Food and drug plants hose their control enclosures down every shift with hot water, chlorinated foam and acid rinse. Drives inside need shielded cables whose braid is earthed where the cable enters. Our customers want a metal cable gland that seals the cable, holds it against pull and twist, and earths its braid. The outside must rinse clean.

The fitter bares a band of braid, leaves sheath on both sides of it, and pushes the cable in. He should not have to cut or fan the braid, or choose between loose inserts. Wearing parts must be replaceable with the gland still in the wall.

We expect to sell 30,000 a year. We are a fittings maker with sheet-metal, casting, machining and assembly departments, and regular suppliers of mouldings, pressings, rubber, plating, springs and standard parts.

| Item | Target or limit |
| --- | --- |
| Entry | M25 x 1.5, EN 60423 |
| Tapped wall | 4 mm or thicker, countersunk at 90° to 25–26 mm |
| Plain wall | 2–3 mm, hole 25.2–25.5 mm, locknut up to 4 mm thick |
| Cable sheath | 10–15 mm at least; a wider range is welcome |
| Braid | 8–13 mm |
| Braid to gland body | 0.1 ohm at most |
| Ingress | IP68 at 5 bar, IP69 |
| Cable retention | IEC 62444 |
| Temperature | -30 to +80 °C |
| Tool | open 30 mm spanner |
| Torque on the closing part | 8 N m |
| Diameter | 36 mm at most |
| Length outside / inside the wall | 35 / 12 mm at most |
| Exposed metal | Ra 0.8 µm or smoother; no thread visible when closed |
| Works cost | 9 euros at most |

The designer's answer:

**Four leak paths and one earth path**

Water can get in between wall and gland, between cable and seal, behind the seal, and round whatever carries the seal. Each path needs its own squeezed rubber or plastic line. The earth path has to run from braid to wall through metal all the way.

The 8 N m on the closing nut sets the main load. With a thread of about 27 mm and the usual factor of 0.2, the thrust is 8000 / (0.2 × 27) ≈ 1,500 N. At 5 bar, water adds 0.5 MPa × 426 mm² ≈ 210 N over a 23.3 mm sealing circle. I want that force to push the seal carrier into its seat, not off it.

**Closing on 10 mm and still passing 15 mm**

A plain rubber grommet squeezed endways is the simple answer. With a 21.3 mm outside and a 15.2 mm bore, it must lose 37% of its length just to touch a 10 mm cable. The nut's hole, open for 15 mm, then leaves a 2.5 mm gap all round for the rubber to escape through. Two loose seals would cover the range, but the brief rules out choosing between inserts.

So I use a ring of plastic fingers, closed by a cone in the cap nut, with a rubber sleeve inside. Rubber keeps its volume, so a small finger movement closes the bore further. The sleeve is 21.3 mm outside and 17.2 mm in the bore. On a 10 mm cable its outside must shrink to √(10² + 21.3² − 17.2²) ≈ 16.1 mm, or 2.6 mm a side. Anything beyond that is squeeze.

The slots between the fingers decide whether this works. There are 18, about 0.9 mm wide at the tips. Cut radially, they would shut after 18 × 0.92 / 2π ≈ 2.6 mm, just as the rubber touches. Slanted 58 degrees, each opens 0.92 / cos 58° ≈ 1.7 mm along the circumference, and the fingers slide over each other for about 5 mm.

The spanner fixes 30 mm across the flats, so I spend the room inside it on cable range. From the axis outward come the 17.2 mm bore, the 21.3 mm sleeve, fingers about 2 mm thick making a 25.1 mm crown, an M27 x 1.5 cap thread that passes over the crown, and a 32 mm outside. That should take cables of 9 to 17 mm. The seal sits inside the fingers and the earthing contact below them, which keeps the gland short.

**Earthing a braid nobody has prepared**

Clamping a fanned braid between cones is out, because the fitter must not fan it. A canted coil in a 21.6 mm bore would have to be 6.8 mm high to reach an 8 mm braid, and crush to 3.3 mm while a 15 mm sheath passes. That is half its height, more than such a coil recovers from.

Six long strip contacts do it. They fold back from a split band and slope inward, closing to 3.6 mm. The sheath pushes them apart and they drop onto the braid. The strip is 0.25 mm beryllium copper. I estimate 920 MPa at the fold on a 17 mm sheath, and about 780 MPa in proportion on 15 mm. Hard phosphor bronze yields near 700 MPa, so it loses; mill-hardened beryllium copper yields near 1,050 MPa. Folding the contacts back inside the entry bore leaves them only about 1 mm out of its end with a cable in.

**The wall joint**

A flat gasket would insulate the flange and has no stop. I put a standard 24 x 1.5 silicone O-ring in a face groove 1.1 mm deep. Stretched 4%, its cord is about 1.47 mm thick, so it is squeezed 25% when the flange lands. The steel land outside it, about 110 mm², both stops the squeeze and carries the shield current. A 0.7 mm pilot cone keeps the gland within 0.25 mm of the middle of a plain hole and clears the countersink of a tapped one.

**Steel where it shows, mouldings inside**

Plated brass is cheaper to cut, but spanners chip the plating and the foam gets under it. I choose 316L for the body and cap nut. Both are turned from bar: casting would save little, because threads, seats and the 0.8 µm surface need cutting anyway. Each has two milled flats. A 30 mm hexagon would fit the 36 mm limit, but it has six corners to hold dirt.

The 9 euros have to cover two turned pieces, so the rest comes from tools that suit 30,000 a year. The finger insert is moulded in PA6, the spring stamped and formed, and the sleeve compression moulded in silicone, which stays soft at -30 °C.

The insert's cone carries a 0.1 mm bead, which the cap's thrust flattens on the body's 40 degree seat. Three keys in broached notches help stop it turning. The notches reach radius 11.2 mm and the bead lands at 11.65 mm, so they do not cut the sealing line. The sleeve's foot is squeezed in a groove, because water reaches its back through the slots.

**Putting it together**

The O-ring goes over the entry thread into its groove. The spring is pushed in from the mouth to its shoulder. The sleeve is pressed into the insert, the insert is keyed into the body, and its end shuts the spring in with up to 0.3 mm of play. The cap goes on last, with food-grade grease because stainless on stainless galls. In service the cap unscrews and the insert pulls out with its seal, while the body stays in the wall. The cable has to be disconnected first.

**Check against the brief**

- Entry and walls: met. The 6.5 mm of thread starts 1.5 mm under the flange, so a 4 mm locknut fits behind 2 to 3 mm sheet. A 4 mm tapped wall leaves only 2.5 mm of engagement, under two turns, so its strength is to be tested.
- Cable 10–15 mm: met for passage and closing travel. Apart from the spring, which the cable pushes open, the tightest opening is the pressed-in sleeve, about 16.9 mm.
- Braid 8–13 mm: the contacts close to 3.6 mm, so they reach it. Grip is to be tested.
- 0.1 ohm: to be tested; I estimate about 25 milliohms.
- IP68 at 5 bar, IP69, IEC 62444 and -30 to +80 °C: to be tested.
- Spanner: met on the cap. The body has 30 mm flats too, but they are only about 4 mm high, and the fully closed cap leaves about 6 mm between itself and the wall, so holding the body takes a thin spanner.
- 8 N m: met in the steel. The weakest section is the body's mouth, 45 mm² under the thread root, at 33 MPa; 316L yields near 200 MPa. The fingers' roots see 1,500 / 65 ≈ 23 MPa plus bending. That bending and the creep at 80 °C have to be worked out for the insert's final plastic, and the insert is then to be tested.
- Diameter: met, 32 mm.
- Length: met, 30.4 mm outside with the cap resting on the fingers, and about 9 mm inside.
- Ra 0.8 µm: to be measured.
- No visible thread: met. On a 15 mm cable the cap goes on about one turn and its skirt passes the thread's start by 0.7 mm. On a 17 mm cable, at about half a turn, the two are only level.
- Rinsing clean: missed. The cap is smooth, but on thin cables the slotted finger tips show in its hole, and a groove stays open at the neck. A soft ring must fill this groove; since the cap stops 4.5 mm lower on a 9 mm cable than on a 17 mm one, its shape has to be worked out. Foam also creeps under the flange land as far as the O-ring; a seal at the flange's rim has to be looked into.
- Wearing parts: met for the insert and its seal. Not shown for the spring: on the way out its band can catch on the chip groove's square upper edge, which needs a lead-in. The wall's O-ring comes off only with the gland out of the wall. Whether a ring that never moves counts as a wearing part is a question for the buyer.
- 9 euros: not costed, which must be done before release. Two turned pieces, one insert for all cables and a standard O-ring serve it.

Several weak spots stay open:

- The cap thread is not sealed. Wash water gets under the cap and stops only at the bead and the sleeve, and an open groove remains round the neck. Chlorine and acid attack PA6, so the insert misses what the plants' wash asks of it. It needs a plastic that withstands both; how far that bends, its life there and its price have to be checked. So does the life of the silicone, and of the 316L in the wet thread.
- On thin cables the slotted finger tips come up through the cap's hole, on the thinnest a little out of it, exposed to dirt. The sleeve needs a lip that covers them and still passes through the hole with them; its shape has to be worked out, and its wear under the cone is to be tested.
- Fingers and rubber keep some set after a thin cable, so they are changed together.
- The keys engage by only about 0.25 mm and rely on friction at the cone to take most of the twist. How much the two hold together has to be calculated.
- The flange land narrows to 0.5 mm at the flats; its pressure on the wall is still to be worked out.
- The spring has little stress in hand on a 17 mm sheath; the estimate must be redone with the strip's tolerances.

**Where the foam still gets in**

The model that follows has none of this yet: no neck ring, no seal at the flange's rim, no lip on the sleeve, and an insert still in PA6. All four hold up its release, since the plants use foam and acid every shift.

design.py (build123d, millimetres) builds the pieces and their assembly, and ends with product, the parts list, where each made piece names the folder of its shop programs. Its other words: bodies: what moves as one, the first standing still; joins: how the copies of a body hold; joints: a tree, each at 0 in the pose drawn; after: joints that move first; flexible: thin and springy; stops: copies that meet at the end of a range; order: each copy with the way it comes from, and how far; show: about six seconds of the product at work; stands: false if it is held, hung or bolted down; mounted: what a wall, door or bench holds; comes_out: pulls right out; bends: pressed aside as the other moves; part_of: the larger machine; yearly: how many are made in a year; spec: the ratings, loads, sizes and flows of such a product; tools: tool points with their payload.

FILE: design.py
"""Stainless EMC cable gland M25 x 1.5 for cables of 9 to 17 mm. Each piece has its axis along z, the enclosure toward -z."""
from math import cos, radians, sin, sqrt, tan

from build123d import *


# Body and cap nut
PITCH = 1.5
ENTRY_D = 25  # EN 60423 M25 x 1.5
CAP_THREAD_D = 27
THREAD_CHAMFER, THREAD_LEAD = 1, 0.6  # the threads' end chamfers
OUTER_D = 32
FLATS = 30  # open spanner 30
EDGE = 0.2

# Body, from the flange's back
ENTRY_L = 8
ENTRY_BORE, BORE_CHAMFER = 19.5, 0.5
PILOT_L = 0.7
RUNOUT_D, RUNOUT_W = 23, 0.8
RUNOUT_Z = -PILOT_L - RUNOUT_W
RECESS_W, RECESS_L = 2, 1.1  # face groove: the O-ring is squeezed by a quarter when the flange lands on the wall
FLANGE_L, FLANGE_R = 3.6, 1.5
SHOULDER_Z, NECK_R = 5.4, 1.5
NECK_D, NECK_Z = 25, 11.4
MOUTH_D, MOUTH_Z = 24, 17.5
SEAT_Z, SEAT_ANGLE = 12.8, 40
SLEEVE_BORE, SLEEVE_FLOOR = 21.6, 7.9
CHIP_D, CHIP_W = 22.6, 0.8  # room for the broach's chips
SPRING_FLOOR, SPRING_LEAD = 1.8, 0.9  # a lead-in takes the spring's band past the chip groove
KEYS, KEY_START = 3, 90  # keep the insert from turning
NOTCH_W, NOTCH_R = 2.2, 11.2
SEAT_TOP = SEAT_Z + (MOUTH_D - SLEEVE_BORE) / 2 / tan(radians(SEAT_ANGLE))

# O-ring
RING_BORE, RING_CORD = 24, 1.5  # stretched 4% into its groove

# Shield spring, from the band's lower edge
STRIP = 0.25  # mill-hardened to a yield of about 1050 MPa
CONTACTS, CONTACT_W = 6, 3.8
BAND_W, BAND_BEND_R = 3, 2
BAND_GAP, BAND_GRIP = 1.5, 0.1
BAND_FREE = -10  # each bend of the split band is formed this much flatter, so that it springs out against the bore
WINDOW_L, WINDOW_W = 2.6, 1
FOLD_Z, FOLD_R, FOLD_ANGLE = 5.6, 0.6, 162
CONTACT_L = 15  # the contacts close to 3.6 mm; each presses with 0.6 N on a 7 mm braid and 1.7 N on a 15 mm one
ELBOW_ANGLE = 19  # bent inward half-way, so that a 17 mm cable opens them by their ends, elastically
TIP_W = 1.6  # the contacts taper to clear each other
TIP_L, TIP_ANGLE = 1.6, 65  # rides over a 1 mm step of the sheath when the cable is drawn back
BAND_ANGLE = 180 / CONTACTS
PANEL_R = ((SLEEVE_BORE + BAND_GRIP) / 2 - BAND_BEND_R - STRIP) * cos(radians(BAND_ANGLE / 2)) + BAND_BEND_R

# Finger insert, from the sleeve's end
DRAFT = 0.75
INSERT_L = 18.7
INSERT_BORE = 17.4
LEDGE_BORE, LEDGE_L = 17.8, 1.5  # the bore steps out under the seal
SLEEVE_D, SLEEVE_L = 21.4, 4.3
COLLAR_D, COLLAR_Z = 23.7, 10.2
BEAD_D, BEAD_H, BEAD_R = 23.3, 0.1, 0.6  # sealing bead: the cap's thrust flattens it on the body's seat, outside the notches
CROWN_D, CROWN_Z = 25.1, 11
BEVEL_D, BEVEL_L = 22.5, 1.4  # of the finger tips
KEY_W, KEY_R = 2, 11.1
FINGERS, FINGER_R = 18, 0.5
SLOT_W, SLOT_L, SLOT_SLANT = 0.7, 0.9, 58  # the slots stay open until the seal grips a 9 mm cable

# Cable seal, from the insert's ledge
SEAL_D, SEAL_BORE, SEAL_L = 21.3, 17.2, 10
SEAL_GRIP = 0.3
FOOT_W, FOOT_L = 1.2, 1.5  # the insert's groove squeezes the foot by a fifth and holds it against water pressure
GROOVE_W, GROOVE_L, GROOVE_R = 0.98, 2.3, 0.3
LEDGE_Z = INSERT_L - SEAL_L

# Cap nut, from the skirt's end
CAP_L = 18.2
SKIRT_D, SKIRT_L, SKIRT_R = 29.4, 4, 4
DOME_R = 7.5
HOLE_D, HOLE_R = 17.6, 0.4
CAP_THREAD_L = 10.2
RELIEF_D, RELIEF_W = 27.2, 2.5
CONE_Z = CAP_THREAD_L + RELIEF_W
CONE_TOP = CONE_Z + (RELIEF_D - HOLE_D) / 2  # a cone of 45 degrees closes the fingers
DOME_OFFSET = OUTER_D / 2 - DOME_R
DOME_Z = CAP_L - HOLE_R - sqrt((DOME_R - HOLE_R) ** 2 - (HOLE_D / 2 + HOLE_R - DOME_OFFSET) ** 2)

# Places along the axis, from the flange's back
BEAD_Z = SEAT_Z + (BEAD_D - SLEEVE_BORE) / 2 / tan(radians(SEAT_ANGLE))
INSERT_AT = SEAT_Z - SLEEVE_L - (SLEEVE_BORE - SLEEVE_D) / 2 / tan(radians(SEAT_ANGLE)) + BEAD_H / sin(radians(SEAT_ANGLE))
CAP_AT = 12.2  # the cone just meets the finger tips
CLAMP_TURNS = 4  # half a turn clamps a 17 mm cable, three and a half a 9 mm one; at four the fingers lie against the cone
OPEN_TURNS, INSERT_PULL = 43, 31


def drafted(length):
    return length * tan(radians(DRAFT))


def corner(sketch, r, z):
    return sketch.vertices().sort_by_distance((r, z, 0))[0]


def spanner_flats():
    """What the two flats leave of a turned piece."""
    return Box(2 * OUTER_D, FLATS, 4 * OUTER_D, mode=Mode.PRIVATE)


def notch_outline():
    """Section of the three-toothed broach."""
    tooth = [(ENTRY_BORE / 2, -NOTCH_W / 2), (NOTCH_R, -NOTCH_W / 2), (NOTCH_R, NOTCH_W / 2), (ENTRY_BORE / 2, NOTCH_W / 2)]
    return [tuple(Vector(p).rotate(Axis.Z, KEY_START + k * 360 / KEYS))[:2] for k in range(KEYS) for p in tooth]


def body_section():
    entry, thread, c = ENTRY_D / 2, CAP_THREAD_D / 2, THREAD_CHAMFER
    with BuildSketch() as section:
        Polygon(
            # entry thread, run-out, pilot and face groove
            (ENTRY_BORE / 2, -ENTRY_L), (entry - c, -ENTRY_L), (entry, c - ENTRY_L), (entry, RUNOUT_Z),
            (RUNOUT_D / 2, RUNOUT_Z), (RUNOUT_D / 2, -PILOT_L), (entry, 0),
            (entry, RECESS_L), (entry + RECESS_W, RECESS_L), (entry + RECESS_W, 0),
            # flange, neck and cap thread
            (OUTER_D / 2, 0), (OUTER_D / 2, FLANGE_L), (NECK_D / 2, SHOULDER_Z), (NECK_D / 2, NECK_Z),
            (thread, NECK_Z + c), (thread, MOUTH_Z - THREAD_LEAD), (thread - c, MOUTH_Z),
            # mouth, insert seat, chip groove and spring seat
            (MOUTH_D / 2, MOUTH_Z), (MOUTH_D / 2, SEAT_TOP), (SLEEVE_BORE / 2, SEAT_Z),
            (SLEEVE_BORE / 2, SLEEVE_FLOOR + CHIP_W), (CHIP_D / 2, SLEEVE_FLOOR + CHIP_W), (CHIP_D / 2, SLEEVE_FLOOR),
            (SLEEVE_BORE / 2, SLEEVE_FLOOR - SPRING_LEAD), (SLEEVE_BORE / 2, SPRING_FLOOR), (ENTRY_BORE / 2, SPRING_FLOOR),
            align=None)
        fillet(corner(section, OUTER_D / 2, FLANGE_L), FLANGE_R)
        fillet(corner(section, NECK_D / 2, SHOULDER_Z), NECK_R)
        chamfer(corner(section, ENTRY_BORE / 2, -ENTRY_L), BORE_CHAMFER)
        edges = [(entry, RUNOUT_Z), (OUTER_D / 2, 0), (MOUTH_D / 2, MOUTH_Z)]
        chamfer([corner(section, *p) for p in edges], EDGE)
    return section.sketch


def make_body():
    with BuildPart() as body:
        with BuildSketch(Plane.XZ):
            add(body_section())
        revolve(axis=Axis.Z)
        add(spanner_flats(), mode=Mode.INTERSECT)
        with BuildSketch(Plane.XY.offset(SLEEVE_FLOOR + CHIP_W / 2)):
            Polygon(*notch_outline(), align=None)
        extrude(amount=MOUTH_Z, mode=Mode.SUBTRACT)
    return body.part


def make_o_ring():
    with BuildPart() as ring:
        Torus((ENTRY_D + RING_CORD) / 2, RING_CORD / 2)
    return ring.part


def make_shield_spring():
    middle = PANEL_R + STRIP / 2
    with BuildPart() as contact:
        with BuildSketch(Plane.XZ):
            with BuildLine():
                root = Line((middle, BAND_W), (middle, FOLD_Z))
                fold = JernArc(root @ 1, root % 1, FOLD_R + STRIP / 2, FOLD_ANGLE)
                arm = Line(fold @ 1, fold @ 1 + (fold % 1) * CONTACT_L / 2)
                elbow = JernArc(arm @ 1, arm % 1, FOLD_R + STRIP / 2, -ELBOW_ANGLE)
                leaf = Line(elbow @ 1, elbow @ 1 + (elbow % 1) * CONTACT_L / 2)
                knee = JernArc(leaf @ 1, leaf % 1, FOLD_R + STRIP / 2, TIP_ANGLE)
                Line(knee @ 1, knee @ 1 + (knee % 1) * TIP_L)
            trace(line_width=STRIP)
        extrude(amount=CONTACT_W / 2, both=True)
        start, way = Plane.XZ.from_local_coords(leaf @ 0), Plane.XZ.from_local_coords(leaf % 0)
        with BuildSketch(Plane(start, x_dir=way, z_dir=way.cross(Vector(0, 1, 0)))):
            end = CONTACT_L / 2 + 2 * TIP_L
            Polygon((0, CONTACT_W / 2), (CONTACT_L / 2, TIP_W / 2), (end, TIP_W / 2), (end, CONTACT_W), align=None)
            mirror(about=Plane.XZ)
        extrude(amount=2 * TIP_L, both=True, mode=Mode.SUBTRACT)
    with BuildPart() as spring:
        # the band's panels carry a contact and a window in turn
        with BuildSketch() as band:
            RegularPolygon(PANEL_R + STRIP, 2 * CONTACTS, major_radius=False, rotation=BAND_ANGLE / 2)
            fillet(band.vertices(), BAND_BEND_R + STRIP)
            offset(amount=-STRIP, mode=Mode.SUBTRACT)
            with Locations((PANEL_R, 0)):
                Rectangle(BAND_GAP, BAND_GAP, mode=Mode.SUBTRACT)
        extrude(amount=BAND_W)
        with BuildSketch(*[Plane.YZ.rotated((0, 0, 2 * k * BAND_ANGLE)) for k in range(1, CONTACTS)]):
            with Locations((0, BAND_W / 2)):
                SlotOverall(WINDOW_L, WINDOW_W)
        extrude(amount=SLEEVE_BORE, mode=Mode.SUBTRACT)
        with PolarLocations(0, CONTACTS, BAND_ANGLE):
            add(contact.part)
    return spring.part


def finger_slots():
    """The slanted slots that let the fingers slide over each other; their flared mouths round the fingers' edges."""
    w, u = SLOT_W / 2, SLOT_L / 2
    edges = [(1.5 * u, w), (-u, -w)]
    with BuildPart() as slot:
        with BuildSketch(Plane.XY.offset(COLLAR_Z)) as section:
            Polygon((2 * u, w + 4 * u), edges[0], (-8 * u, w), (-2 * u, -w - 4 * u), edges[1], (8 * u, -w), align=None)
            fillet([corner(section, *p) for p in edges], FINGER_R)
        extrude(amount=INSERT_L - COLLAR_Z, taper=-DRAFT)
        fillet(slot.edges().group_by(Axis.Z)[0], EDGE)
    with BuildPart() as slots:
        with PolarLocations((CROWN_D + SEAL_D) / 4, FINGERS):
            add(slot.part, rotation=(0, 0, -SLOT_SLANT))
    return slots.part


def make_finger_insert():
    cone_top = SLEEVE_L + (COLLAR_D - SLEEVE_D) / 2 / tan(radians(SEAT_ANGLE))
    pocket, step = (SEAL_D - SEAL_GRIP) / 2, LEDGE_Z - LEDGE_L
    floor = [(r, LEDGE_Z - GROOVE_L) for r in (pocket - drafted(GROOVE_L), pocket - GROOVE_W + drafted(GROOVE_L))]
    crease = (CROWN_D / 2 - drafted(INSERT_L - BEVEL_L - CROWN_Z), INSERT_L - BEVEL_L)
    bead = Location((BEAD_D / 2, BEAD_Z - INSERT_AT), -SEAT_ANGLE) * Pos(-BEAD_R, 0)
    with BuildPart() as key:
        with BuildSketch(Plane.XY.offset(cone_top)):
            with Locations((KEY_R, 0)):
                Rectangle(KEY_W / 2, KEY_W, align=(Align.MAX, Align.CENTER))
        extrude(amount=-cone_top, taper=DRAFT)
    with BuildPart() as insert:
        with BuildSketch(Plane.XZ) as section:
            Polygon(
                # sleeve, sealing cone, collar and crown
                (INSERT_BORE / 2, 0), (SLEEVE_D / 2 - drafted(SLEEVE_L), 0), (SLEEVE_D / 2, SLEEVE_L),
                (COLLAR_D / 2, cone_top), (COLLAR_D / 2 + drafted(COLLAR_Z - cone_top), COLLAR_Z),
                (CROWN_D / 2, CROWN_Z), crease, (BEVEL_D / 2, INSERT_L),
                # the seal's pocket, groove and ledge
                (pocket + drafted(SEAL_L), INSERT_L), *floor, (pocket - GROOVE_W, LEDGE_Z), (LEDGE_BORE / 2 + drafted(LEDGE_L), LEDGE_Z),
                (LEDGE_BORE / 2, step), (INSERT_BORE / 2 + drafted(step), step - EDGE),
                align=None)
            fillet(corner(section, *crease), FINGER_R)
            fillet([corner(section, *p) for p in (*floor, (pocket - GROOVE_W, LEDGE_Z), (BEVEL_D / 2, INSERT_L))], GROOVE_R)
            with Locations(bead):
                Circle(BEAD_R)
        revolve(axis=Axis.Z)
        with PolarLocations(0, KEYS, KEY_START):
            add(key.part)
        add(finger_slots(), mode=Mode.SUBTRACT)
    return insert.part


def make_cable_seal():
    bore, outside = SEAL_BORE / 2, SEAL_D / 2
    toe = [(outside - FOOT_W, -FOOT_L), (outside, -FOOT_L)]
    with BuildPart() as seal:
        with BuildSketch(Plane.XZ) as section:
            Polygon(*toe, (outside, SEAL_L), (bore, SEAL_L), (bore, 0), (outside - FOOT_W, 0), align=None)
            fillet([corner(section, *p) for p in toe], GROOVE_R)
        revolve(axis=Axis.Z)
    return seal.part


def cap_section():
    top = DOME_Z + sqrt(DOME_R**2 - (HOLE_D / 2 - DOME_OFFSET) ** 2)
    with BuildSketch() as section:
        with BuildLine():
            wall = Polyline(
                # hole, cone, relief and thread
                (HOLE_D / 2, top), (HOLE_D / 2, CONE_TOP), (RELIEF_D / 2, CONE_Z), (RELIEF_D / 2, CAP_THREAD_L),
                (CAP_THREAD_D / 2, CAP_THREAD_L), (CAP_THREAD_D / 2, 0),
                # skirt and barrel
                (SKIRT_D / 2, 0), (OUTER_D / 2, SKIRT_L), (OUTER_D / 2, DOME_Z))
            RadiusArc(wall @ 1, wall @ 0, -DOME_R)
        make_face()
        fillet([corner(section, HOLE_D / 2, z) for z in (top, CONE_TOP)], HOLE_R)
        fillet(corner(section, OUTER_D / 2, SKIRT_L), SKIRT_R)
        fillet(corner(section, SKIRT_D / 2, 0), EDGE)
        chamfer(corner(section, CAP_THREAD_D / 2, 0), EDGE)
    return section.sketch


def make_cap_nut():
    with BuildPart() as cap:
        with BuildSketch(Plane.XZ):
            add(cap_section())
        revolve(axis=Axis.Z)
        add(spanner_flats(), mode=Mode.INTERSECT)
    return cap.part


def on_axis(x):
    return [x, 0, FLATS / 2]


def place(x):
    return Location(Plane(on_axis(x), x_dir=(0, 1, 0), z_dir=(1, 0, 0)))


def thread(male, d, start, end):
    return {"male": male, "d": d, "pitch": PITCH, "from": [0, 0, start], "to": [0, 0, end]}


if __name__ == "__main__":
    assembly = Compound(children=[
        place(0) * make_body(),  # Body-1
        place(RECESS_L - RING_CORD / 2) * make_o_ring(),  # O-ring-1
        place(SPRING_FLOOR) * make_shield_spring(),  # Shield spring-1
        place(INSERT_AT) * make_finger_insert(),  # Finger insert-1
        place(INSERT_AT + LEDGE_Z) * make_cable_seal(),  # Cable seal-1
        place(CAP_AT) * make_cap_nut(),  # Cap nut-1
    ])

X = [1, 0, 0]
TIGHT, OPEN = -360 * CLAMP_TURNS, 360 * OPEN_TURNS
product = {
    "name": "Stainless EMC cable gland M25",
    "yearly": 30000,
    "pieces": {
        "Body": {"folder": "body", "material": "stainless steel 316L", "finish": "stainless steel",
                 "threads": [thread(True, ENTRY_D, -ENTRY_L, RUNOUT_Z), thread(True, CAP_THREAD_D, NECK_Z, MOUTH_Z)]},
        "O-ring": {"bought": f"ORING {RING_BORE}x{RING_CORD}", "material": "silicone", "finish": "#1f4585 rubber"},
        "Shield spring": {"folder": "shield_spring", "material": "beryllium copper", "finish": "nickel", "flexible": True},
        "Finger insert": {"folder": "finger_insert", "material": "PA6", "finish": "#8b8f98 plastic", "flexible": True},
        "Cable seal": {"folder": "cable_seal", "material": "silicone", "finish": "#1f4585 rubber"},
        "Cap nut": {"folder": "cap_nut", "material": "stainless steel 316L", "finish": "stainless steel",
                    "threads": [thread(False, CAP_THREAD_D, 0, CAP_THREAD_L)]},
    },
    "bodies": {"body": ["Body-1", "O-ring-1", "Shield spring-1"], "insert": ["Finger insert-1", "Cable seal-1"], "cap": ["Cap nut-1"]},
    "joins": [
        ["O-ring-1", "Body-1", "press"],  # held by its stretch
        ["Shield spring-1", "Body-1", "press"],  # the split band is sprung against the bore
        ["Cable seal-1", "Finger insert-1", "press"],
    ],
    "joints": [
        {"name": "cap", "type": "screw", "on": "body", "moves": "cap", "at": on_axis(MOUTH_Z), "axis": X, "pitch": PITCH,
         "range": [TIGHT, OPEN], "comes_out": True},
        {"name": "insert", "type": "slide", "on": "body", "moves": "insert", "at": on_axis(SEAT_Z), "axis": X,
         "range": [0, INSERT_PULL], "after": {"cap": OPEN}, "comes_out": True},
    ],
    "stops": [{"joint": "insert", "at": 0, "between": ["Finger insert-1", "Body-1"]}],
    # the cone bends the fingers, and it is they that press the seal inward
    "bends": [["Finger insert-1", "Cap nut-1"], ["Cable seal-1", "Cap nut-1"]],
    "order": [
        {"put": ["Body-1"]},
        {"put": ["O-ring-1"], "from": [-1, 0, 0], "travel": 12},  # stretched on over a cone
        {"put": ["Shield spring-1"], "from": X, "travel": 27},
        {"group": "insert", "steps": [{"put": ["Finger insert-1"]}, {"put": ["Cable seal-1"], "from": X, "travel": 15}]},
        {"put": ["@insert"], "from": X, "travel": INSERT_PULL},
        {"put": ["Cap nut-1"], "from": X, "travel": OPEN_TURNS * PITCH},  # screwed on, greased against galling
    ],
    "show": [
        {"move": {"cap": -450}, "seconds": 1.5},
        {"move": {"cap": -TIGHT}, "seconds": 1.5},
        {"move": {"cap": OPEN}, "seconds": 1.5},
        {"move": {"insert": INSERT_PULL}, "seconds": 1.5},
    ],
    "stands": False,
    "mounted": ["Body-1"],
    "part_of": "electrical enclosure",
    "spec": {
        "mates": [["Body-1", f"gland M{ENTRY_D}", on_axis(0), X]],
        "size": [ENTRY_L + CAP_AT + CAP_L, OUTER_D, FLATS],
        "grams": 73,
        "ip": 68,
        "loads": [{"joint": "cap", "newton_metres": 8}, {"in": "Body-1", "bar": 5}],
        "swap": {"pull": X, "grip": "Finger insert-1", "release": "cap", "live": False, "tools": True},
    },
}
